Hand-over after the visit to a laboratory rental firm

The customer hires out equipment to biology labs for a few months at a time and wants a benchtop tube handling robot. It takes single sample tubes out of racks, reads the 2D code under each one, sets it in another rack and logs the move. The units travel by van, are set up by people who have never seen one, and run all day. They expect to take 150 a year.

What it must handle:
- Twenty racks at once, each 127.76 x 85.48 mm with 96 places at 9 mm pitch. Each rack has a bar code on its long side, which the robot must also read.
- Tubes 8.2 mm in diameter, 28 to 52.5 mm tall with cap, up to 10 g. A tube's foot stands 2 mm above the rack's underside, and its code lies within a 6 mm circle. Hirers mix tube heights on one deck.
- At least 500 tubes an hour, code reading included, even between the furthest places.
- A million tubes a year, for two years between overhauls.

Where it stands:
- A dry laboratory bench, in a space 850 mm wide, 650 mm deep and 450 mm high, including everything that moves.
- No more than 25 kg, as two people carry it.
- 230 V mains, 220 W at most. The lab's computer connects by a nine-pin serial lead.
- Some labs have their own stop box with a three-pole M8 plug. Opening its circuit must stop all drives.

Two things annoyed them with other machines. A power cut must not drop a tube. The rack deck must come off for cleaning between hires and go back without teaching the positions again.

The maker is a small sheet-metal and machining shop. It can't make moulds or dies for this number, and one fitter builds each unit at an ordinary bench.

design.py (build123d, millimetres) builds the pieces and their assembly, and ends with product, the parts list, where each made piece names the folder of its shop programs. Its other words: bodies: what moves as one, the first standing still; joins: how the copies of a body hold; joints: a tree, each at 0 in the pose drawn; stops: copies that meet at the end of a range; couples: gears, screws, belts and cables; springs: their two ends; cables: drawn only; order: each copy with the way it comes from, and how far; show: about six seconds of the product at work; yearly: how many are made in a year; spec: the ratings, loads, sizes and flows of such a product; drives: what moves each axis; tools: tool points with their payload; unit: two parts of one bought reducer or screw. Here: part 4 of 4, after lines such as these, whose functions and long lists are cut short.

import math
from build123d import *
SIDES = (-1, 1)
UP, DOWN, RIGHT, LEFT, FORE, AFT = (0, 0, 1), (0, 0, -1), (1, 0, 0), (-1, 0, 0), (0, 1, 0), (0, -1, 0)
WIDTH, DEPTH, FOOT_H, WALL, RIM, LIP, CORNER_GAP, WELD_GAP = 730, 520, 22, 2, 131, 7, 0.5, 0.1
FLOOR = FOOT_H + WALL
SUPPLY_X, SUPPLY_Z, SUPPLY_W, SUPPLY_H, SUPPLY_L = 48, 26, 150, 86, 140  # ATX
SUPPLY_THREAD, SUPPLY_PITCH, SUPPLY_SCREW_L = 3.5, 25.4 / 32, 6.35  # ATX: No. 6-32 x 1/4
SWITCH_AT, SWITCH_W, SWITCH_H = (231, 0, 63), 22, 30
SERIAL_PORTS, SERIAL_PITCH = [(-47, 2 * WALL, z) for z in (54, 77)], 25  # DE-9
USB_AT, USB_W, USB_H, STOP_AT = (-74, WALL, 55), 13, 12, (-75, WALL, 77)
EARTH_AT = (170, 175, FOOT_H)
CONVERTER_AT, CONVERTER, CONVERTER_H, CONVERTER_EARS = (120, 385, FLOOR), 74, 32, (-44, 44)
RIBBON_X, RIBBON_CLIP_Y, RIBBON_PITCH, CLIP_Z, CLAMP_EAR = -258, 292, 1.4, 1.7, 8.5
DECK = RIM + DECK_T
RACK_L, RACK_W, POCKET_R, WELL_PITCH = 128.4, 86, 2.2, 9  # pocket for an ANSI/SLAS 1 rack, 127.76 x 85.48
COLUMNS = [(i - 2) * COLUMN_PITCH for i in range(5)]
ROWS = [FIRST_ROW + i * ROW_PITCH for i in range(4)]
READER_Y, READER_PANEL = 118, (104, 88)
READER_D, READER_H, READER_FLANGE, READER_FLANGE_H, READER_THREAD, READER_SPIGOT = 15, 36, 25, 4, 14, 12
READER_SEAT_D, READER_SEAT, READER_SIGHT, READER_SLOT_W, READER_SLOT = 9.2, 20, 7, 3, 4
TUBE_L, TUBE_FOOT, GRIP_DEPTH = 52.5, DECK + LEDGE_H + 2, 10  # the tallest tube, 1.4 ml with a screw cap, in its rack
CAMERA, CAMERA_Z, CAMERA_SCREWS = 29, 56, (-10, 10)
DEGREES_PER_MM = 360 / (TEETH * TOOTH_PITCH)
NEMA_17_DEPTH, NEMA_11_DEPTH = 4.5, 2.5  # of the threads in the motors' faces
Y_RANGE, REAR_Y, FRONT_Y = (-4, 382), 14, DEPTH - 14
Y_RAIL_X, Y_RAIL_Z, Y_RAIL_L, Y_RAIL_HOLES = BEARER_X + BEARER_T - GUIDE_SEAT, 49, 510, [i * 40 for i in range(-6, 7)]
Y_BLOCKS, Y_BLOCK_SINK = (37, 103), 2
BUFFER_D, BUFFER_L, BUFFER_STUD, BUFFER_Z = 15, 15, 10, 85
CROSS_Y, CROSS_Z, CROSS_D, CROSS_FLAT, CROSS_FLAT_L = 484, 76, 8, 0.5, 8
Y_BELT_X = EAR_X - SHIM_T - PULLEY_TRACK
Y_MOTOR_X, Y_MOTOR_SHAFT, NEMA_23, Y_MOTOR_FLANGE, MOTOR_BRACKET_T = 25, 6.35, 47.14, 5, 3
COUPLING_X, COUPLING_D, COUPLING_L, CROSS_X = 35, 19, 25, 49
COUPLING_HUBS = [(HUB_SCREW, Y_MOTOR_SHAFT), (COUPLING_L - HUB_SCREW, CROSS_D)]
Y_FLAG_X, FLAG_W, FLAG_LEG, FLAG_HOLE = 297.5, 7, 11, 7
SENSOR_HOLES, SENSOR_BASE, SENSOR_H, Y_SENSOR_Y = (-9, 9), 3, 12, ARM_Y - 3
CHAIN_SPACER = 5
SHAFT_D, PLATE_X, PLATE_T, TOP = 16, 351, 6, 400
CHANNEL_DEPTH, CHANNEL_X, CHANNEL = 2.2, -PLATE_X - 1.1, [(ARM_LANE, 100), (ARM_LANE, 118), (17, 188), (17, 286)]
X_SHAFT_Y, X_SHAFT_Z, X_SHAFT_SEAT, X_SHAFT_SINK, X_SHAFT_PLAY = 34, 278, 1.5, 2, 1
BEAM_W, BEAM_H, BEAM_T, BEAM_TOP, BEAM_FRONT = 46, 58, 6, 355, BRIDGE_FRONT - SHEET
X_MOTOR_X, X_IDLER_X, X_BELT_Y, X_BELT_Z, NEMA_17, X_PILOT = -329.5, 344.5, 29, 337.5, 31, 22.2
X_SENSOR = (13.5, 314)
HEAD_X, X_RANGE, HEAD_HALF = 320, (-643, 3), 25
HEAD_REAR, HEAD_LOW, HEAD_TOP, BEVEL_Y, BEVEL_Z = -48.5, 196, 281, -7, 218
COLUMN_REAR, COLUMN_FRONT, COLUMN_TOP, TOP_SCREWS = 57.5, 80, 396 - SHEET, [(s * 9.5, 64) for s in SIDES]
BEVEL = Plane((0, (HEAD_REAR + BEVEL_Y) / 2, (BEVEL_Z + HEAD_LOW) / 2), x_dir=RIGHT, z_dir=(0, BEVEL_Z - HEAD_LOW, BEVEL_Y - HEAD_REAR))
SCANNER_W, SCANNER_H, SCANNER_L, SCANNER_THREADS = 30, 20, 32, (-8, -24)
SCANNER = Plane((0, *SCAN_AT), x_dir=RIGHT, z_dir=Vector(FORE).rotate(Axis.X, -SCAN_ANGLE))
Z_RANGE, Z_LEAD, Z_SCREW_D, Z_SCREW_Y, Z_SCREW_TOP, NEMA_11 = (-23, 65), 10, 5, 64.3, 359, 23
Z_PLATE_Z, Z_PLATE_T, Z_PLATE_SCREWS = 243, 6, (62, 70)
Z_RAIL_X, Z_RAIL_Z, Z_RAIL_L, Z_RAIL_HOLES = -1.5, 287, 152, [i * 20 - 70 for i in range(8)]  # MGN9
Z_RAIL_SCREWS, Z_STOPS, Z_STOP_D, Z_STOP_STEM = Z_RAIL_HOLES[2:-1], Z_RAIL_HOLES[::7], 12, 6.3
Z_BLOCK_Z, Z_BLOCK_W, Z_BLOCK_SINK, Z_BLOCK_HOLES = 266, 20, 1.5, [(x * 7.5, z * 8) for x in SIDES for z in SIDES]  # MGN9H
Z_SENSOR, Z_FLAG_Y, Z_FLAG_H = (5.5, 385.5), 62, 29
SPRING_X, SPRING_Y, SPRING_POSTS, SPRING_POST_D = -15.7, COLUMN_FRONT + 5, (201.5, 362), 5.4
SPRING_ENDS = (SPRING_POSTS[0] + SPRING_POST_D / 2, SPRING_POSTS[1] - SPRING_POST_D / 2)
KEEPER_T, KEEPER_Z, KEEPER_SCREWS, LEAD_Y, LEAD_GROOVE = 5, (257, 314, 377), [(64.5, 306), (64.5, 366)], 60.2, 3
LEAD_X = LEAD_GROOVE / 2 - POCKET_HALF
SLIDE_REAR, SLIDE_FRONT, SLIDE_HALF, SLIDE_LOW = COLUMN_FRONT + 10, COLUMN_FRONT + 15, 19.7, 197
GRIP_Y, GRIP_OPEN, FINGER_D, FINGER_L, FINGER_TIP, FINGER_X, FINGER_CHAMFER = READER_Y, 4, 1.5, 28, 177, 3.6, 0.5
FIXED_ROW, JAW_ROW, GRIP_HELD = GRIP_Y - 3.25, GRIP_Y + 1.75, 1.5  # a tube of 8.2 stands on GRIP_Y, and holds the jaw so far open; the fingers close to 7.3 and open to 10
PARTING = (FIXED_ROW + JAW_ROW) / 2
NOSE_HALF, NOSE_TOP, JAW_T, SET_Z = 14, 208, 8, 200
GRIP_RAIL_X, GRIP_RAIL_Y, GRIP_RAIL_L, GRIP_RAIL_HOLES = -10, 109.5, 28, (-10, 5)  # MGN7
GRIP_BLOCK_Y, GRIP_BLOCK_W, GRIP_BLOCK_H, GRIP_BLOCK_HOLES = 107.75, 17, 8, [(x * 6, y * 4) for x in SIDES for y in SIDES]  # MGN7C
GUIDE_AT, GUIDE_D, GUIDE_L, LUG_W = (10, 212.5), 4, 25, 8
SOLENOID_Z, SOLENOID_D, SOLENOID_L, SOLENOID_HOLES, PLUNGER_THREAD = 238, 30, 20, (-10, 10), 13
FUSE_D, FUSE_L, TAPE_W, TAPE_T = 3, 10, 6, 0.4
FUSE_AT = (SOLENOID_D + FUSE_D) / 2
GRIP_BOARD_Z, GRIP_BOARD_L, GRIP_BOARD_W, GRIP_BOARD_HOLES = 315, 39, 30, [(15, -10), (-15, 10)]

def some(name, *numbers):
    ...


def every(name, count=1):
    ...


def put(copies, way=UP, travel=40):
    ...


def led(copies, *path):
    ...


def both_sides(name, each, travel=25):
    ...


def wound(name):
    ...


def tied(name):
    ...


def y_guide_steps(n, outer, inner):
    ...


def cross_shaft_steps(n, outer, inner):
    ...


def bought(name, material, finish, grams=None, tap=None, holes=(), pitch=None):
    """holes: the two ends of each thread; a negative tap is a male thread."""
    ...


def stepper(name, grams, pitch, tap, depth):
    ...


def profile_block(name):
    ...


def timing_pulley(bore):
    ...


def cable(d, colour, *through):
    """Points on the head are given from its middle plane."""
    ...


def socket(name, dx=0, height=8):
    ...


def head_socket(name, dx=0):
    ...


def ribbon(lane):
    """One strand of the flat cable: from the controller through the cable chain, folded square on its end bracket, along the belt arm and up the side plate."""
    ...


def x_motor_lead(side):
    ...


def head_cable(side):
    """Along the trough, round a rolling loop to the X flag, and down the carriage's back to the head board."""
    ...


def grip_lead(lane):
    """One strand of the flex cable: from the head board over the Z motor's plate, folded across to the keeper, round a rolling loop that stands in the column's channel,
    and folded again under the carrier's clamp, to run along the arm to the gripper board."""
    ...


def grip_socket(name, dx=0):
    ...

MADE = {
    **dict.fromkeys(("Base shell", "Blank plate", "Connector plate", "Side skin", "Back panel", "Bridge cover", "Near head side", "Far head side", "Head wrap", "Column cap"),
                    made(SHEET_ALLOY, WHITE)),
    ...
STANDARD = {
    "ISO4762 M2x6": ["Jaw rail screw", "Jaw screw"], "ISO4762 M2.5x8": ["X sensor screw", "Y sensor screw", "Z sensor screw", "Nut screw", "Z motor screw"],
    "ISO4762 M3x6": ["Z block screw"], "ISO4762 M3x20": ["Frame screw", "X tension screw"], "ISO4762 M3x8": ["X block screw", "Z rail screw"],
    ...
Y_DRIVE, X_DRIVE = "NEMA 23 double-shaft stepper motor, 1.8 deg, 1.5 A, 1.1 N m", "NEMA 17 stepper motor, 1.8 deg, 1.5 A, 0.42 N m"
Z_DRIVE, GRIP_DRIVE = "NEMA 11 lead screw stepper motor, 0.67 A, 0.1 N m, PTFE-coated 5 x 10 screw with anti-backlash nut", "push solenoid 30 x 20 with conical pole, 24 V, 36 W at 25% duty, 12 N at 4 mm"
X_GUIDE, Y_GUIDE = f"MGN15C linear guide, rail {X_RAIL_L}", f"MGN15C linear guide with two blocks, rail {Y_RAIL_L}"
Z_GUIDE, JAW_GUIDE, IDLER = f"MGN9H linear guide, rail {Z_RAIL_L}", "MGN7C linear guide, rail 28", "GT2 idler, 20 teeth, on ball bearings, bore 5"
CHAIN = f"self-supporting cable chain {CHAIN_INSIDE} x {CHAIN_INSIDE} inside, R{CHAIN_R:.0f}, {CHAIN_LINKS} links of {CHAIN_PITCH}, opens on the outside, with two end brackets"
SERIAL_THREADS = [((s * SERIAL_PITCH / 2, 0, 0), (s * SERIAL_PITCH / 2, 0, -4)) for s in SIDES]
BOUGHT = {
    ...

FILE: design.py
    "Stop jack": {**bought("M8 panel socket, 3 poles, screw-locking, 60 V 3 A", "brass", "nickel", 6),
                  "threads": [{"male": male, "d": 8, "pitch": 1, "from": (0, 0, a), "to": (0, 0, b)} for male, a, b in ((True, 0, -8), (False, 4, 0.5))]},
    "Stop plug": bought("M8 plug, 3 poles, 60 V 3 A, on the 2 m lead of a stop box with latching stop button and reset button, 24 V 0.1 A", "brass", "nickel", 4, -8, [((0, 0, 4), (0, 0, 1))], 1),
    "Supply screw": bought("button head screw No. 6-32 x 1/4", "stainless steel", "stainless steel", None, -SUPPLY_THREAD, [((0, 0, 0), (0, 0, -SUPPLY_SCREW_L))], SUPPLY_PITCH),
    "Power switch": bought("snap-in rocker switch 22 x 30, 2 poles, 250 V 10 A", "PA6", "black plastic", 12),
    "Rating plate": bought("self-adhesive rating plate 92 x 51", "PET", "#343c4c plastic"),
    "Deck label": bought("self-adhesive polyester label 76 x 24", "PET", "white plastic"), "Place label": bought("self-adhesive polyester label 76 x 10", "PET", "white plastic"),
    "Earth lug": bought("ring terminal M4", "brass", "brass"), "Earth washer": bought("serrated lock washer DIN 6798 A M4", "steel", "zinc steel"),
    "Host socket": bought("DE-9 panel socket, female", "steel", "#2f6fb5 plastic", 7, 3, SERIAL_THREADS),
    "Scanner socket": bought("DE-9 panel plug, male", "steel", "zinc steel", 7, 3, SERIAL_THREADS),
    "Jack screw": bought("D-sub jack screw M3 x 6", "brass", "nickel", None, -3, [((0, 0, 0), (0, 0, -6))]),
    "USB socket": bought("snap-in USB-B panel socket", "PA6", "grey plastic", 6),
    "Camera": bought("USB 2D code camera with lens and coaxial LED light, 5 V 1.5 W", "aluminium", "black paint", 85, 3, [((-CAMERA / 2, y, 0), (6 - CAMERA / 2, y, 0)) for y in CAMERA_SCREWS]),
    "Rack scanner": bought("laser bar code scanner 30 x 32 x 20, scan angle 50 deg, RS-232, 5 V 1.3 W", "aluminium", "black paint", 35, 3,
                           [((SCANNER_W / 2, 0, z), (SCANNER_W / 2 - 5, 0, z)) for z in SCANNER_THREADS]),
    "Home sensor": bought("slotted optical sensor, 5 mm gap, NPN, 5-24 V", "PC", "black plastic", 3),
    "Tube sensor": bought("reflective optical sensor 3 x 10, NPN, 5 V", "stainless steel", "stainless steel"),
    "Cable clip": bought("self-adhesive flat cable clip", "PA6", "grey plastic"), "Cable clamp": bought("screw-down flat cable clamp", "PA6", "grey plastic"),
    "Cable chain": bought(CHAIN, "PA6-GF30", "black plastic", 36), "Cable chain end": bought(CHAIN, "PA6-GF30", "black plastic", 2),
    "Chain spacer": bought(f"spacer 3.2 x 6 x {CHAIN_SPACER}", "aluminium", "aluminium"),
    "Flex clamp": bought("screw-down finger clamp for flex cable", "PA6", "grey plastic"), "Cable tie": bought("cable tie 2.5 x 100, trimmed", "PA6", "white plastic"),
    "Thermal fuse": bought("thermal fuse, 102 C, 2 A, axial 3 x 10, insulated", "ceramic", "white plastic", 0.5), "Fuse tape": bought("glass cloth tape 6 wide, class F, two turns", "fabric", "white plastic"),
    "Y rail": bought(Y_GUIDE, "stainless steel 420", "steel", 540), "Y block": profile_block(Y_GUIDE),
    "X shaft": bought("hardened and ground linear shaft 16 h6 x 705, ends tapped M5", "hardened shaft steel", "chrome", None, 5,
                      [((0, 0, z), (0, 0, z + t * 15)) for z, t in ((0, 1), (2 * (PLATE_X + X_SHAFT_SEAT), -1))]),
    # From 400 mm/s the gantry presses its two buffers in by 3 mm, with 200 N each. A Y block then bears 550 N, a tenth of its static rating.
    "Y bumper": bought("rubber buffer 15 x 15, 55 Shore A, 65 N/mm, with stud M4 x 10", "rubber", "black rubber", 6, -4, [((0, 0, 0), (0, 0, -BUFFER_STUD))]),
    "Ball bushing": bought("LM16UU linear ball bearing", "steel", "steel", 69), "Bushing O-ring": bought("O-ring 27 x 1.5, NBR 70", "rubber NBR", "black rubber"),
    "X rail": bought(X_GUIDE, "stainless steel 420", "steel", 740), "X block": profile_block(X_GUIDE),
    "Z rail": bought(Z_GUIDE, "stainless steel 420", "steel", 58),
    "Z block": bought(Z_GUIDE, "stainless steel 420", "steel", 26, 3, [((y, x, 10), (y, x, 7)) for x, y in Z_BLOCK_HOLES]),
    "Jaw rail": bought(JAW_GUIDE, "stainless steel 420", "steel", 6),
    "Jaw block": bought(JAW_GUIDE, "stainless steel 420", "steel", 10, 2, [((y, x, GRIP_BLOCK_H), (y, x, GRIP_BLOCK_H - 2.5)) for x, y in GRIP_BLOCK_HOLES]),
    "Rail stop": bought(f"polyurethane stem bumper, 95 Shore A, head {Z_STOP_D}, stem {Z_STOP_STEM}", "rubber PU", "black rubber"),
    "Y motor": bought(Y_DRIVE, "steel", "black paint", 520), "Y rotor": bought(Y_DRIVE, "steel", "steel", 180),
    "X motor": stepper(X_DRIVE, 220, NEMA_17, 3, NEMA_17_DEPTH), "X rotor": bought(X_DRIVE, "steel", "steel", 60),
    "Z motor": stepper(Z_DRIVE, 120, NEMA_11, 2.5, NEMA_11_DEPTH), "Lead screw": bought(Z_DRIVE, "stainless steel", "stainless steel", 45), "Lead nut": bought(Z_DRIVE, "acetal (POM)", "black plastic", 2),

    "Solenoid": bought(GRIP_DRIVE, "steel", "zinc steel", 88, 3, [((x, 0, 0), (x, 0, 6)) for x in SOLENOID_HOLES]),
    "Plunger": bought(GRIP_DRIVE, "steel", "steel", 13, -3, [((0, 0, PARTING - SLIDE_FRONT), (0, 0, PARTING - SLIDE_FRONT + PLUNGER_THREAD))]),
    "Cross pulley": timing_pulley(CROSS_D), "X pulley": timing_pulley(5),
    "Coupling": bought("beam coupling 19 x 25, bores 6.35 and 8, 1 N m", "aluminium", "aluminium", 14, 3, [((COUPLING_D / 2, 0, z), (bore / 2, 0, z)) for z, bore in COUPLING_HUBS]),
    "Idler": bought(IDLER, "aluminium", "aluminium", 3), "Idler core": bought(IDLER, "steel", "steel", 2),
    "Y belt": bought("GT2 timing belt, 6 wide, cut to 980", "rubber", "black rubber"),  # its two ends meet in the belt cap; it is drawn as one loop
    "X belt": bought("endless GT2 timing belt, 6 wide, 694 teeth", "rubber", "black rubber"),
    "Beam dowel": bought("slotted spring pin ISO 8752 3 x 10", "spring steel", "blackened steel"),
    "Deck screw": {"bought": "ISO10642 M3x8", "finish": "blackened steel"},
    "Rail dowel": bought("grooved pin ISO 8745 3 x 12", "stainless steel", "stainless steel"),
    "Head side screw": bought("countersunk screw M3 x 6, small head of 5", "steel", "blackened steel", None, -3, [((0, 0, -1), (0, 0, -6))]),
    "Shim": bought("shim ring 8 x 10.5 x 1", "steel", "steel"), "Board spacer": bought("nylon spacer 3.2 x 6 x 4", "PA6", "white plastic"),
    "Y idler spacer": bought("spacer 5.2 x 10 x 7", "aluminium", "aluminium"), "X idler spacer": bought("spacer 5.2 x 8 x 12.5", "aluminium", "aluminium"),
    **{name: bought(f"extra low head screw M5 x {length}", "steel", "blackened steel", None, -5, [((0, 0, 0), (0, 0, -length))]) for name, length in (("X idler screw", 30), ("X shaft screw", 12))},
    "Head spacer": bought("round standoff 6 x 50, M3 both ends", "aluminium", "aluminium", None, 3, [((0, 0, z), (0, 0, z + t * 9)) for z, t in ((0, 1), (2 * HEAD_HALF, -1))]),
    "Spring post": bought("grooved spring post, M3 male", "stainless steel", "stainless steel", None, -3, [((0, 0, 0), (0, 0, -4.5))]),
    "Guide screw": bought("shoulder screw 4 x 25, M3", "stainless steel", "stainless steel", None, -3, [((0, 0, -GUIDE_L), (0, 0, -GUIDE_L - 6))]),
}

# Set screws, shoulder screws and spring posts go in with medium thread locker, which is not listed
ANCHOR = [
    put("Anchor block-1"), put("Tube sensor-1", DOWN), put(["Jaw rail-1", "Jaw block-1"]), {**put("Jaw rail screw-1"), "aside": {"Jaw block-1": (0, 6, 0)}},
    {**put("Jaw rail screw-2"), "aside": {"Jaw block-1": (0, -7.5, 0)}}, put("Jaw-1", FORE), put(every("Jaw screw", 4)),
]
GRIPPER = [
    put("Slide-1"), put("Spring post-2", AFT), put(["Solenoid-1", "Plunger-1"], FORE), put(every("Solenoid screw", 2), AFT), put("Thermal fuse-1", FORE), {"put": ["Fuse tape-1"], "in_place": "wound"},
    {"group": "anchor", "steps": ANCHOR}, put("@anchor", FORE), put(every("Anchor screw", 2), AFT), put(["Plunger nut-1", "Grip spring-1"], FORE), put("Guide screw-1", FORE),
    put(every("Finger", 4), DOWN), put(some("Finger set screw", 1, 3), LEFT), put(some("Finger set screw", 2, 4), RIGHT),
    put(some("Board spacer", 3, 4), FORE), put("Gripper board-1", FORE), put(some("Head board screw", 3, 4), FORE),
]
Z_UNIT = [
    put(["Z motor-1", "Lead screw-1", "Lead nut-1"]), put("Z motor plate-1", UP, 120), put(every("Z motor screw", 4), UP, 12), put("Nut carrier-1", UP, 90), put(every("Nut screw", 2), DOWN, 10),
    put(["Z flag-1", "Flex clamp-1"]), put(["Flag screw-2", "Flex clamp screw-1"]),
]
# The Z axis is built and run on the bench. The motor's plate is screwed fast last, with the slide low, so that the nut has brought the lead screw into line.
COLUMN = [
    put("Column-1"), put(["Z rail-1", "Z block-1"], FORE), put(some("Z rail screw", 3, 4, 5), FORE), {**put(every("Z rail screw", 2), FORE), "aside": {"Z block-1": (0, 0, 50)}},
    put([*every("Rail stop", 2), "Spring post-1"], FORE), put("Home sensor-3", AFT), put(every("Z sensor screw", 2), AFT),
    {"group": "z unit", "steps": Z_UNIT}, put("@z unit", AFT, 50), {"group": "gripper", "steps": GRIPPER}, put("@gripper", FORE), put(every("Z block screw", 4) + every("Carrier screw", 2), FORE),
    *both_sides("Z plate screw", 2), put("Cable keeper-1", AFT), put(every("Keeper screw", 2), LEFT),
]
CARRIAGE = [
    put("Carriage-1"), {"group": "bushing", "steps": [put("Ball bushing-1"), put("Bushing O-ring-1", LEFT, 15), put("Bushing O-ring-2", RIGHT, 15)]}, put("@bushing", RIGHT, 50),
    put(every("Column dowel", 2), FORE), put(every("Board spacer", 2), DOWN), put("Head board-1", DOWN), put(every("Head board screw", 2), DOWN),
]
SCANNER_UNIT = [put("Scanner bracket-1"), put(every("Scanner nut", 4), FORE, 10), put("Rack scanner-1", LEFT), put("Aim screw-1", RIGHT)]
WRAP = [put("Head wrap-1"), {"group": "scanner", "steps": SCANNER_UNIT}, put("@scanner", RIGHT, 60), put(every("Scanner screw", 4), AFT)]
X_IDLER_UNIT = [put("Idler tug-1"), put("X idler spacer-1", DOWN), put(["Idler-3", "Idler core-3"], DOWN), put("X idler screw-1", DOWN)]
CABLE_SIDE = [put("Cable side plate-1"), put(["Cable cover-1", "X bumper-1", "Home sensor-2"], RIGHT), put(every("Cable cover screw", 5) + every("X sensor screw", 2), RIGHT)]
BACK = [
    put("Back panel-1"), put(every("Lip nut", 7), FORE), put(every("Back panel nut", 2), RIGHT), put(some("Back panel nut", 3, 4), LEFT), put("Cable trough-1", FORE),
    put(some("Cable clip", 2, 3), UP, 30), tied("Cable tie-1"), tied("Cable tie-2"),
]
NEAR_SIDE, FAR_SIDE = ([put(f"{name} head side-1"), put(f"Wrap nut-{n}", DOWN, 15), put(f"Wrap nut-{n + 1}", tuple(BEVEL.z_dir), 15)] for name, n in (("Near", 1), ("Far", 3)))
GANTRY = [
    put("Bridge beam-1"), put(["X motor-1", "X rotor-1"]), put(every("X motor screw", 4), DOWN, 20), put("X pulley-1", DOWN), put("Pulley set screw-3", RIGHT, 15),
    put("Tension block-1"), put(every("Tension block screw", 2)), {"group": "x idler", "steps": X_IDLER_UNIT}, put("@x idler", RIGHT), put(every("Tug washer", 2)), put("Tug screw-1"),
    put(["X rail-1", "X block-1"], AFT, 50), put(every("X rail screw", 15), AFT), {**put(every("X rail screw", 18)[15:], AFT), "aside": {"X block-1": (-120, 0, 0)}},
    # The X belt is tensioned and locked on the open beam: the first tug screw is left finger-tight until the tension screw has drawn the belt taut, and is tightened with the second.
    wound("X belt-1"), put("X tension screw-1", LEFT), put("Tug screw-2"),
    {"group": "carriage", "steps": CARRIAGE}, put("@carriage", DOWN, 70), put(every("X block screw", 4), AFT), put("Belt clamp-1", AFT), put(every("Clamp screw", 2), AFT),
    put("X flag-1", AFT), put("X flag screw-1", AFT), put("Cable clamp-3", AFT), put("Drop clamp screw-1", AFT), tied("Cable tie-3"), *both_sides("Beam dowel", 2), put("X shaft-1", LEFT, 720),
    {"group": "cable side", "steps": CABLE_SIDE}, put("@cable side", LEFT), put(every("Beam screw", 4) + ["X shaft screw-1"], LEFT),
    {"group": "back", "steps": BACK}, put("@back", AFT), put(every("Back panel screw", 2), LEFT),
    put("Bridge cover-1", UP, 130), put(every("Lip screw", 7), AFT), put(every("Fascia screw", 5), FORE),
    {"group": "column", "steps": COLUMN}, put("@column", FORE, 60), put(every("Column screw", 4), FORE), put("Z spring-1", LEFT),
    # The head board's plugs and the flex cable go in now, while the head is open on all sides.
    {"group": "near side", "steps": NEAR_SIDE}, put("@near side", DOWN, 210), put(every("Head side screw", 4), LEFT), put(every("Head spacer", 2), RIGHT, 60), put(some("Head side screw", 5, 6), LEFT),
    # The scanner is aimed and locked through the head's open far side.
    {"group": "wrap", "steps": WRAP}, put("@wrap", RIGHT, 60), put("Wrap screw-1", UP, 15), put("Wrap screw-3", tuple(-BEVEL.z_dir), 15), put("Aim screw-2", RIGHT),
    {"group": "far side", "steps": FAR_SIDE}, put("@far side", RIGHT), put(every("Head side screw", 12)[6:], RIGHT),
    put("Wrap screw-2", UP, 15), put("Wrap screw-4", tuple(-BEVEL.z_dir), 15), put("Column cap-1"), put(every("Column cap screw", 2)),
    {"group": "plain side", "steps": [put("Plain side plate-1"), put("X bumper-2", LEFT)]}, put("@plain side", RIGHT),
    put(every("Beam screw", 8)[4:] + ["X shaft screw-2", *some("Back panel screw", 3, 4)], RIGHT), *both_sides("Side skin", 1), *both_sides("Skin screw", 6),
    {"group": "near y guide", "steps": y_guide_steps(1, LEFT, RIGHT)}, put("@near y guide", RIGHT), {"group": "far y guide", "steps": y_guide_steps(2, RIGHT, LEFT)}, put("@far y guide", LEFT),
    *both_sides("Y block screw", 8), put(every("Belt arm", 2), FORE, 80), *both_sides("Arm screw", 2),
    put("Y flag-1", DOWN), put("Flag screw-1", DOWN), put(["Cable clip-1", "Cable clamp-2"], UP, 15), put("Cable clamp screw-2", UP, 15),
    put(every("Y idler spacer", 2), AFT), put(["Idler-1", "Idler core-1"], AFT), put(["Idler-2", "Idler core-2"], AFT), put(every("Idler washer", 2), AFT), put(every("Idler nut", 2), AFT),
    put("Y idler screw-1", RIGHT), put("Y idler screw-2", LEFT),
]
PORTS = [
    put("Connector plate-1"), put(every("Rear nut", 8)[4:] + ["Host socket-1", "Scanner socket-1"], FORE), put(every("Jack screw", 4), AFT), put(["USB socket-1", "Stop jack-1"], AFT), put("Jack nut-1", FORE),
]
Y_UNIT = [
    put("Motor bracket-1"), put(["Y motor-1", "Y rotor-1"], LEFT), put(every("Y motor screw", 4), LEFT, 70), put(every("Y motor nut", 4), RIGHT), *both_sides("Coupling", 1),
    {"group": "near cross shaft", "steps": cross_shaft_steps(1, LEFT, RIGHT)}, put("@near cross shaft", LEFT),
    {"group": "far cross shaft", "steps": cross_shaft_steps(2, RIGHT, LEFT)}, put("@far cross shaft", RIGHT), put(every("Coupling screw", 4)),
]
DECK_UNIT = [
    put("Deck frame-1"), put(every("Rail dowel", 12), DOWN), put("Deck-1"), put("Balance panel-1"), {"group": "reader post", "steps": [put("Reader panel-1"), put("Reader post-1"), put("Reader nut-1", DOWN)]}, put("@reader post"),
    put(every("Panel screw", 8) + every("Deck screw", 4)), put(every("Rack rail", 6)), put(every("Rail screw", 26)), put(every("Deck label", 20) + every("Place label", 20)),
]
ORDER = [
    put("Base shell-1"), put(every("Clinch nut", 6) + every("Y sensor nut", 2) + every("Standoff", 6) + every("Chain nut", 2) + ["Cable clamp nut-1", "Earth stud-1"], DOWN),
    put(every("Transit nut", 3), FORE), put("Transit nut-4", RIGHT), put("Transit nut-5", LEFT),
    put(every("Foot nut", 4) + ["Earth washer-1"]), put("Earth lug-1"), put("Earth washer-2"), put("Earth nut-1"), put("Converter-1", UP, 110), put(some("Bracket screw", 5, 6)),
    {"group": "blank", "steps": [put("Blank plate-1"), put(every("Rear nut", 4), FORE)]}, put("@blank", UP, 100), {"group": "ports", "steps": PORTS}, led("@ports", (0, 15, 0), (0, 0, 110)),
    led("Power supply-1", (0, 10, 0), (0, 0, 120)), put(every("Supply screw", 4) + every("Transit screw", 3) + every("Rear screw", 8) + ["Power switch-1", "Rating plate-1"], AFT),
    put("Controller-1", UP, 110), put(every("Board screw", 6)), put(["Home sensor-1", "Cable clamp-1"], UP, 110), put(every("Y sensor screw", 2) + ["Cable clamp screw-1"]),
    {"group": "reader", "steps": [put("Camera bracket-1"), put("Camera-1", RIGHT), put(every("Camera screw", 2), LEFT)]}, put("@reader", UP, 110), put(every("Bracket screw", 2), UP, 12),
    # The gantry is run to each end while the bearers are screwed down, which sets the two Y rails parallel.
    {"group": "gantry", "steps": GANTRY}, put("@gantry", UP, 130), put(every("Support screw", 4) + every("Bearer screw", 8), DOWN), put(every("Foot", 4), DOWN), put(every("Foot screw", 4), DOWN),
    {"group": "y unit", "steps": Y_UNIT}, put("@y unit", UP, 110), put(every("Bearing plate screw", 2), RIGHT, 20), put(some("Bearing plate screw", 3, 4), LEFT, 20), put(some("Bracket screw", 3, 4), UP, 12),
    wound("Y belt-1"), wound("Y belt-2"), put(every("Belt cap", 2), FORE, 30), put(every("Cap screw", 8), UP, 70),
    # The cable chain goes in once the belts are tensioned; the flat cables are laid into it, tied to its end and clamped.
    put(every("Chain spacer", 2), UP, 15), led(["Cable chain-1", "Cable chain end-1"], (25, 0, 0), (0, 0, 110)), put(every("Chain floor screw", 2) + every("Chain end screw", 2)), tied("Cable tie-4"),
    put(every("Deck post", 4), UP, 110), put(every("Post screw", 4), DOWN),
    {"group": "deck", "steps": DECK_UNIT}, led("@deck", (0, 0, 12), (0, 540, 0)), put(every("Frame screw", 4), UP, 25), put("Head cover-1", UP, 170), put(every("Cover screw", 2), UP, 15),
    put("Stop plug-1", AFT),
]


def well(column, row, x, y, jaw=GRIP_HELD):
    """The axes' values that centre the fingers on a rack's well, counted from the rack's middle."""
    return {"x": COLUMNS[column] + x * WELL_PITCH - HEAD_X, "y": ROWS[row] + y * WELL_PITCH - GRIP_Y - (jaw - GRIP_HELD) / 2, "grip": jaw}


def tube_at(foot):
    """The Z axis' value that brings the foot of a held tube to this height."""
    return {"z": foot + TUBE_L - GRIP_DEPTH - FINGER_TIP}


RACKED, CARRIED, READ = tube_at(TUBE_FOOT), tube_at(TUBE_FOOT + TUBE_L + 5), tube_at(DECK + READER_H - READER_SEAT + 1)


def belt_drive(follows, drive, between, belt, ratio=None):
    return {"follows": follows, "drive": drive, "between": between, "belt": belt, **({"ratio": ratio} if ratio else {})}


def spindle(name, on, at, axis):
    return {"name": name, "type": "hinge", "on": on, "moves": name, "at": at, "axis": axis}


product = {
    "name": "Benchtop tube handling robot",
    "yearly": 150,
    "pieces": {
        **{name: {"folder": name.lower().replace(" ", "_"), **entry} for name, entry in MADE.items()},
        **{name: {"bought": standard, **({"finish": "stainless steel"} if standard.startswith("ISO") else {})} for standard, names in STANDARD.items() for name in names},
        **BOUGHT,
    },
    "bodies": {
        "frame": ["Base shell-1"],
        "gantry": ["Cable side plate-1", "Plain side plate-1", *every("Y block", 4), *every("Y block screw", 16), *every("Belt arm", 2), *every("Arm screw", 4), *every("Belt cap", 2),
                   *every("Cap screw", 8), "Y flag-1", "Flag screw-1", *every("Side skin", 2), *every("Skin screw", 12), "Cable cover-1", *every("Cable cover screw", 5), "Bridge beam-1",
                   *every("Beam dowel", 4), *every("Beam screw", 8), "X shaft-1", *every("X shaft screw", 2), *every("X bumper", 2), "X rail-1", *every("X rail screw", 18), "X motor-1",
                   *every("X motor screw", 4), "X idler spacer-1", "X idler screw-1", "Idler core-3", "X belt-1", "Back panel-1", *every("Back panel screw", 4),
                   *every("Back panel nut", 4), *every("Lip nut", 7), "Home sensor-2", *every("X sensor screw", 2), "Bridge cover-1", *every("Lip screw", 7), *every("Fascia screw", 5), *every("Cable clip", 3),
                   "Idler tug-1", *every("Tug washer", 2), *every("Tug screw", 2), "Tension block-1", *every("Tension block screw", 2), "X tension screw-1",
                   "Cable trough-1", *every("Cable tie", 2), "Cable clamp-2", "Cable clamp screw-2", "Cable chain end-1", *every("Chain spacer", 2), *every("Chain end screw", 2), "Cable tie-4"],
        "head": ["Carriage-1", "Ball bushing-1", "X block-1", *every("X block screw", 4), "Belt clamp-1", *every("Clamp screw", 2), "X flag-1", "X flag screw-1", *every("Bushing O-ring", 2),
                 "Head board-1", *every("Board spacer", 2), *every("Head board screw", 2), "Column-1", "Column cap-1", *every("Column dowel", 2), *every("Column screw", 4), "Near head side-1",
                 "Far head side-1", *every("Head spacer", 2), *every("Head side screw", 12), "Head wrap-1", *every("Wrap screw", 4), *every("Wrap nut", 4), "Rack scanner-1", *every("Scanner screw", 4),
                 "Z motor plate-1", *every("Z plate screw", 4), "Z motor-1", *every("Z motor screw", 4), "Z rail-1", *every("Z rail screw", 5), *every("Rail stop", 2), "Home sensor-3",
                 *every("Z sensor screw", 2), "Spring post-1", "Z spring-1", *every("Column cap screw", 2), "Cable clamp-3", "Drop clamp screw-1", "Cable tie-3", "Cable keeper-1", *every("Keeper screw", 2),
                 "Scanner bracket-1", *every("Scanner nut", 4), *every("Aim screw", 2)],
        "slide": ["Slide-1", "Nut carrier-1", "Lead nut-1", *every("Nut screw", 2), "Z flag-1", "Flag screw-2", "Spring post-2", "Z block-1", *every("Z block screw", 4),
                  *every("Carrier screw", 2), "Anchor block-1", *every("Anchor screw", 2), "Tube sensor-1", "Solenoid-1", *every("Solenoid screw", 2), "Head cover-1", *every("Cover screw", 2),
                  "Jaw rail-1", *every("Jaw rail screw", 2), "Guide screw-1", "Grip spring-1", *every("Finger", 2), *every("Finger set screw", 2),
                  "Gripper board-1", *some("Board spacer", 3, 4), *some("Head board screw", 3, 4), "Flex clamp-1", "Flex clamp screw-1", "Thermal fuse-1", "Fuse tape-1"],
        "jaw": ["Jaw-1", "Jaw block-1", *every("Jaw screw", 4), "Plunger-1", "Plunger nut-1", *some("Finger", 3, 4), *some("Finger set screw", 3, 4)],
        "cross shaft": ["Y rotor-1", *every("Coupling", 2), *every("Coupling screw", 4), *every("Cross shaft", 2), *every("Cross pulley", 2), *every("Pulley set screw", 2), *every("Shim", 2),
                        *every("Bearing inner ring", 2)],
        "x rotor": ["X rotor-1", "X pulley-1", "Pulley set screw-3"],
        "z rotor": ["Lead screw-1"],
        "near idler": ["Idler-1"], "far idler": ["Idler-2"], "x idler": ["Idler-3"],
    },
    "joins": [
        *[[copy, "Base shell-1", "press"] for copy in every("Transit nut", 5) + every("Clinch nut", 6) + every("Foot nut", 4) + every("Y sensor nut", 2) + every("Standoff", 6) + every("Chain nut", 2) + ["Cable clamp nut-1", "Earth stud-1"]],
        *[[copy, "Blank plate-1" if n < 4 else "Connector plate-1", "press"] for n, copy in enumerate(every("Rear nut", 8))],
        *[[copy, "Back panel-1", "press"] for copy in every("Back panel nut", 4) + every("Lip nut", 7)],
        *[[copy, "Near head side-1" if n < 2 else "Far head side-1", "press"] for n, copy in enumerate(every("Wrap nut", 4))],
        ["Power switch-1", "Base shell-1", "snap"], ["USB socket-1", "Connector plate-1", "snap"], ["Rating plate-1", "Base shell-1", "glue"],
        *[[copy, "Balance panel-1" if n == 5 else "Deck-1", "glue"] for n, copy in enumerate(every("Deck label", 20), 1)],
        *[[copy, "Deck-1", "glue"] for copy in every("Place label", 20)], *[[copy, "Deck frame-1", "press"] for copy in every("Rail dowel", 12)],
        *[[clip, seat_of, "glue"] for clip, seat_of in zip(every("Cable clip", 3), ("Belt arm-1", "Cable trough-1", "Cable trough-1"))],
        *[[tie, seat_of, "tie"] for tie, seat_of in zip(every("Cable tie", 4), ("Cable trough-1", "Cable trough-1", "X flag-1", "Cable chain end-1"))],
        ["Cable trough-1", "Back panel-1", "glue"],  # structural adhesive along its whole rear wall
        ["X bumper-1", "Cable side plate-1", "glue"], ["X bumper-2", "Plain side plate-1", "glue"], *[[copy, "Scanner bracket-1", "press"] for copy in every("Scanner nut", 4)],
        *[[f"Bearing outer ring-{n}", f"Bearing plate-{n}", "press"] for n in (1, 2)], *[[f"Bearing inner ring-{n}", f"Cross shaft-{n}", "press"] for n in (1, 2)],
        *[[copy, "Bridge beam-1", "press"] for copy in every("Beam dowel", 4)], *[[copy, "Carriage-1", "press"] for copy in every("Column dowel", 2)],
        *[[copy, "Z rail-1", "press"] for copy in every("Rail stop", 2)], ["Tube sensor-1", "Anchor block-1", "glue"], ["Fuse tape-1", "Solenoid-1", "glue"], ["Thermal fuse-1", "Fuse tape-1", "glue"],
    ],
    "joints": [
        {"name": "y", "type": "slide", "on": "frame", "moves": "gantry", "at": (Y_RAIL_X + 7, sum(Y_BLOCKS) / 2, Y_RAIL_Z), "axis": FORE, "range": Y_RANGE},
        {"name": "x", "type": "slide", "on": "gantry", "moves": "head", "at": (HEAD_X, X_SHAFT_Y, X_SHAFT_Z), "axis": RIGHT, "range": X_RANGE},
        {"name": "z", "type": "slide", "on": "head", "moves": "slide", "at": (HEAD_X + Z_RAIL_X, COLUMN_FRONT + 4, Z_BLOCK_Z), "axis": UP, "range": Z_RANGE},
        {"name": "grip", "type": "slide", "on": "slide", "moves": "jaw", "at": (HEAD_X + GRIP_RAIL_X, GRIP_BLOCK_Y, NOSE_TOP + 3), "axis": FORE, "range": (0, GRIP_OPEN)},
        spindle("cross shaft", "frame", (0, CROSS_Y, CROSS_Z), RIGHT),
        spindle("near idler", "frame", (-Y_BELT_X, REAR_Y, CROSS_Z), RIGHT), spindle("far idler", "frame", (Y_BELT_X, REAR_Y, CROSS_Z), RIGHT),
        spindle("x rotor", "gantry", (X_MOTOR_X, X_BELT_Y, BEAM_TOP), UP), spindle("x idler", "gantry", (X_IDLER_X, X_BELT_Y, X_BELT_Z), UP),
        spindle("z rotor", "head", (HEAD_X, Z_SCREW_Y, Z_PLATE_Z), UP),
    ],
    "stops": [
        {"joint": "y", "at": Y_RANGE[0], "between": ["Belt arm-1", "Y bumper-1"]}, {"joint": "y", "at": Y_RANGE[1], "between": ["Belt arm-1", "Y bumper-3"]},
        {"joint": "x", "at": X_RANGE[0], "between": ["Near head side-1", "X bumper-1"]}, {"joint": "x", "at": X_RANGE[1], "between": ["Far head side-1", "X bumper-2"]},
        {"joint": "z", "at": Z_RANGE[0], "between": ["Z block-1", "Rail stop-1"]}, {"joint": "z", "at": Z_RANGE[1], "between": ["Z block-1", "Rail stop-2"]},
        {"joint": "grip", "at": 0, "between": ["Jaw-1", "Anchor block-1"]}, {"joint": "grip", "at": GRIP_OPEN, "between": ["Plunger-1", "Solenoid-1"]},
    ],
    "couples": [
        belt_drive("cross shaft", "y", ["Cross pulley-1", "Belt cap-1"], "Y belt-1", -DEGREES_PER_MM),
        belt_drive("near idler", "cross shaft", ["Idler-1", "Cross pulley-1"], "Y belt-1"),
        belt_drive("far idler", "cross shaft", ["Idler-2", "Cross pulley-2"], "Y belt-2"),
        belt_drive("x rotor", "x", ["X pulley-1", "Belt clamp-1"], "X belt-1", DEGREES_PER_MM),
        belt_drive("x idler", "x rotor", ["Idler-3", "X pulley-1"], "X belt-1"),
        {"follows": "z rotor", "drive": "z", "ratio": -360 / Z_LEAD, "between": ["Lead screw-1", "Lead nut-1"], "unit": True},
    ],
    "drives": [
        {"joint": "y", "by": ["Y motor-1", "Y rotor-1"], "rated": 40, "peak": 140, "speed": 400},
        {"joint": "x", "by": ["X motor-1", "X rotor-1"], "rated": 30, "peak": 55, "speed": 500},
        {"joint": "z", "by": ["Z motor-1", "Lead screw-1"], "rated": 15, "peak": 35, "speed": 200},
        {"joint": "grip", "by": ["Solenoid-1", "Plunger-1"], "rated": 10, "peak": 12, "speed": 40},
    ],
    "tools": [{"on": "Finger-1", "at": (HEAD_X, GRIP_Y, FINGER_TIP + 4), "payload_kg": 0.01}],
    "springs": [
        {"copy": "Z spring-1", "from": ["slide", (HEAD_X + SPRING_X, SPRING_Y, SPRING_ENDS[0])], "to": ["head", (HEAD_X + SPRING_X, SPRING_Y, SPRING_ENDS[1])]},
        {"copy": "Grip spring-1", "from": ["jaw", (HEAD_X + GUIDE_AT[0], PARTING + JAW_T, GUIDE_AT[1])], "to": ["slide", (HEAD_X + GUIDE_AT[0], PARTING + GUIDE_L, GUIDE_AT[1])]},
    ],
    # Mains, 100-240 V 2.5 A: only inside the supply, behind its own inlet, switch and fuse. The rocker beside it closes the supply's PS_ON lead, at 5 V.
    # Earth: the supply's case to the stud, on a pad masked from the paint, with a serrated washer under the lug. The bare deck posts stand on masked pads too, and bond the deck's frame.
    # 12 V, 9 A in use: the supply's four-pin ATX12V lead to the converter. 24 V, 6 A at most and 4 A in use: converter to the controller's terminal and its 5 A fuse.
    # Motor supply, 24 V: through the soft-start transistor Q2 and the stop relay K1 in series to the three drivers; the branch for solenoid and rack scanner has its own slow 1 A fuse.
    # The suppressor D5 holds this rail under 34 V while a motor generates, as when the free gantry is pushed by hand.
    # 5 V, 1 A: the controller's converter, for the processor and the sensors. The camera takes 5 V, 0.3 A from the host's USB.
    # 5 V, 1 A: the head board's converter, on the solenoid's 24 V, for the rack scanner's 0.26 A; the scanner is off while the stop loop is open.
    # Y motor, 1.5 A, eighth steps: driver A1, round cable on the floor. X motor, 1.5 A, eighth steps: driver A2, bridge cable, two cores a lead.
    # Z motor, 0.67 A, quarter steps: driver A3, head cable and head board. No axis needs more than 20000 steps a second. There are no brakes or encoders: the spring carries the slide.
    # Solenoid, 1.5 A to open and a third of that to stay open: transistor Q1, head cable (two cores a lead), head board, flex cable (four cores a lead), gripper board.
    # A thermal fuse in its red lead is bound to its case, and opens at 102 C if it stays fully on; held open, the case stays under 60 C.
    # Home sensors: Y by its own lead, X by the bridge cable, Z by the head cable. Tube sensor: gripper board, flex cable, head cable. Rack scanner: head cable. The fan is inside the supply.
    # Stop jack: the robot comes with a stop box for it, and K1 pulls in once the box's reset button is pressed. The loop has a 0.25 A fuse.
    # The box has a latching button that breaks between poles 1 and 2, and a reset button that makes between 2 and 3, each for 24 V, 0.1 A. A bench's own box, wired alike, may take its place.
    # K1 holds itself in through that loop. A pressed button, a pulled plug or a cut lead drops K1, turns Q2 off and puts the drivers to sleep until reset; the spring keeps the tube gripped.
    # In the base both run in the cable chain, which carries their upper run, sets their bend and keeps them off the Y belt.
    # Inside the bridge the head cable is backed by a cambered stainless strip, 9 x 0.06, which keeps its upper run straight; the strip is left out
    # The gripper's flex cable is of a high-flex grade (rolled annealed copper in polyimide), with 12 cores at 0.5, 0.15 thick, and ends in a locking socket on each board.
    "cables": [
        *[cable(2.4, colour, ("frame", (SUPPLY_X + 12 + dx, WALL + SUPPLY_L, 45), FORE), ("frame", (54 + dx, 200, 30), FORE), ("frame", (56 + dx, 300, 30), FORE),
                ("frame", (CONVERTER_AT[0] - 15 + dx, CONVERTER_AT[1] - CONVERTER / 2, 36), FORE)) for colour, dx in (("yellow", -1.5), ("black", 1.5))],
        *[cable(2.4, colour, ("frame", (CONVERTER_AT[0] - 28 + dx, CONVERTER_AT[1] - CONVERTER / 2, 43), AFT), ("frame", (40 + dx, 300, 42), AFT), ("frame", (36 + dx, 232, 40), AFT),
                ("frame", (14, 210 - dx, 38), LEFT), ("frame", socket("power", -dx, 5), FORE)) for colour, dx in (("red", 2.5), ("black", -2.5))],
        *[cable(1.6, colour, ("frame", (SUPPLY_X + SUPPLY_W, 62, SWITCH_AT[2] + dz), RIGHT), ("frame", (SWITCH_AT[0] - 5.5, 29, SWITCH_AT[2] + dz), AFT)) for colour, dz in (("white", -6), ("black", 6))],
        cable(2.4, "green", ("frame", (EARTH_AT[0] + 18, WALL + SUPPLY_L, 45), FORE), ("frame", (EARTH_AT[0] + 22, 163, 32), (0, 1, -0.5)), ("frame", (EARTH_AT[0] + 4.5, EARTH_AT[1], FLOOR + 1.7), LEFT)),
        cable(2.5, "black", ("frame", (STOP_AT[0], 15, STOP_AT[2]), FORE), ("frame", (-70, 130, 88), FORE), ("frame", (-32, 228, 62), FORE), ("frame", socket("stop"), DOWN)),
        *[cable(3.5, "grey", ("frame", (x, y + 12, z), FORE), ("frame", (-58 + 3 * s, 130, z), FORE), ("frame", (-90 + 4 * s, 226, 62), FORE), ("frame", socket("serial", 4 * s), DOWN))
          for s, (x, y, z) in zip(SIDES, SERIAL_PORTS)],
        cable(4, "black", ("frame", (USB_AT[0], 20, USB_AT[2]), FORE), ("frame", (-38, 56, 42), RIGHT), ("frame", (0, READER_Y - CAMERA / 2, CAMERA_Z - 6), FORE)),
        cable(4.5, "black", ("frame", socket("y motor"), UP), ("frame", (-22, 356, 62), FORE), ("frame", (-23, 405, 48), FORE), ("frame", (Y_MOTOR_X - 49, CROSS_Y - 28.2, CROSS_Z - 8), FORE)),
        cable(2.5, "grey", ("frame", socket("y home"), UP), ("frame", (-122, 228, 52), AFT), ("frame", (-190, 150, FLOOR + 1.5), (-1, -1, 0)), ("frame", (RIBBON_X + 22, 32, FLOOR + 1.5), AFT),
              ("frame", (RIBBON_X, 10, FLOOR + 1.5), LEFT), ("frame", (RIBBON_X - 22, 30, FLOOR + 1.5), (-1, 2, 0)), ("frame", (-Y_FLAG_X + 5, Y_SENSOR_Y - 3, FLOOR + 1.5), FORE)),
        *[cable(1.2, "#c8c8c8", *way(side)) for way in (x_motor_lead, head_cable) for side in SIDES],
        cable(1.2, "#c8c8c8", *ribbon(0), ("gantry", (CHANNEL_X, 16, 284), UP), ("gantry", (4 - PLATE_X, 16.3, 289.3), (1, 0, 0.8)), ("gantry", (7 - PLATE_X, 14, X_SENSOR[1] - 6.3), UP)),
        cable(2.5, "black", ("head", head_socket("scanner"), DOWN), ("head", (10, 8, 233), AFT), ("head", (5, 1, 224), DOWN), ("head", (0, 9, 217), FORE),
              ("head", tuple(SCANNER.from_local_coords((0, SCANNER_H / 2, 8 - SCANNER_L))), tuple(-SCANNER.y_dir))),
        cable(2.5, "black", ("head", head_socket("z motor"), DOWN), ("head", (-8, Z_SCREW_Y - 14, 228), FORE)),
        cable(2.5, "grey", ("head", head_socket("z home"), DOWN), ("head", (-19, 25, 237), FORE), ("head", (-19, 37, 237), FORE), ("head", (-17, 45.5, 245), UP), ("head", (LEAD_X, 52, 250.7), FORE),
              ("head", (LEAD_X, 56, 250.7), FORE), ("head", (LEAD_X, LEAD_Y, KEEPER_Z[0]), UP), ("head", (LEAD_X, LEAD_Y, KEEPER_Z[2]), UP),
              ("head", (LEAD_X + 8, Z_FLAG_Y, Z_SENSOR[1]), RIGHT), ("head", (Z_SENSOR[0] - 6.3, Z_FLAG_Y, Z_SENSOR[1]), RIGHT)),
        *[cable(0.15, "white", *grip_lead(lane)) for lane in (-1, 0, 1)],
        cable(1, "black", ("slide", (-9, 112, SOLENOID_Z + 12), UP), ("slide", (-9, 113, GRIP_BOARD_Z), UP), ("slide", grip_socket("solenoid", 1), AFT)),
        cable(1, "red", ("slide", (9, 112, SOLENOID_Z + 12), UP), ("slide", (5, 115, SOLENOID_Z + FUSE_AT + 2), LEFT), ("slide", (0, SLIDE_FRONT + (SOLENOID_L + FUSE_L) / 2, SOLENOID_Z + FUSE_AT), AFT)),
        cable(1, "red", ("slide", (0, SLIDE_FRONT + (SOLENOID_L - FUSE_L) / 2, SOLENOID_Z + FUSE_AT), AFT), ("slide", (0, SLIDE_FRONT + 1.5, SOLENOID_Z + FUSE_AT + 4), UP),
              ("slide", (-11, 113, GRIP_BOARD_Z - 20), UP), ("slide", (-11, 113, GRIP_BOARD_Z), UP), ("slide", grip_socket("solenoid", -1), AFT)),
        cable(1, "grey", ("slide", (0, FIXED_ROW, SLIDE_LOW + 10), UP), ("slide", (2, 111, 218), (1, -1, 1)), ("slide", (12, 109, 222), (1, 0, 0.6)), ("slide", (17.5, 109, SOLENOID_Z), UP),
              ("slide", (5, 113, GRIP_BOARD_Z), UP), ("slide", grip_socket("sensor"), AFT)),
    ],
    "order": ORDER,
    "show": [
        {"move": CARRIED, "seconds": 0.4}, {"move": well(3, 3, 2.5, 1.5, GRIP_OPEN), "seconds": 1.2}, {"move": RACKED, "seconds": 0.4}, {"move": well(3, 3, 2.5, 1.5), "seconds": 0.2},
        {"move": CARRIED, "seconds": 0.4}, {"move": {"x": -HEAD_X, "y": 0}, "seconds": 1.2}, {"move": READ, "seconds": 0.3}, {"move": CARRIED, "seconds": 0.3},
        {"move": well(0, 2, -2.5, 0.5), "seconds": 0.9}, {"move": RACKED, "seconds": 0.4}, {"move": well(0, 2, -2.5, 0.5, GRIP_OPEN), "seconds": 0.2}, {"move": CARRIED, "seconds": 0.4},
    ],
    "spec": {"size": [WIDTH, DEPTH - HEAD_REAR, TOP], "grams": 22200, "volts": 230, "watts": 220},
}
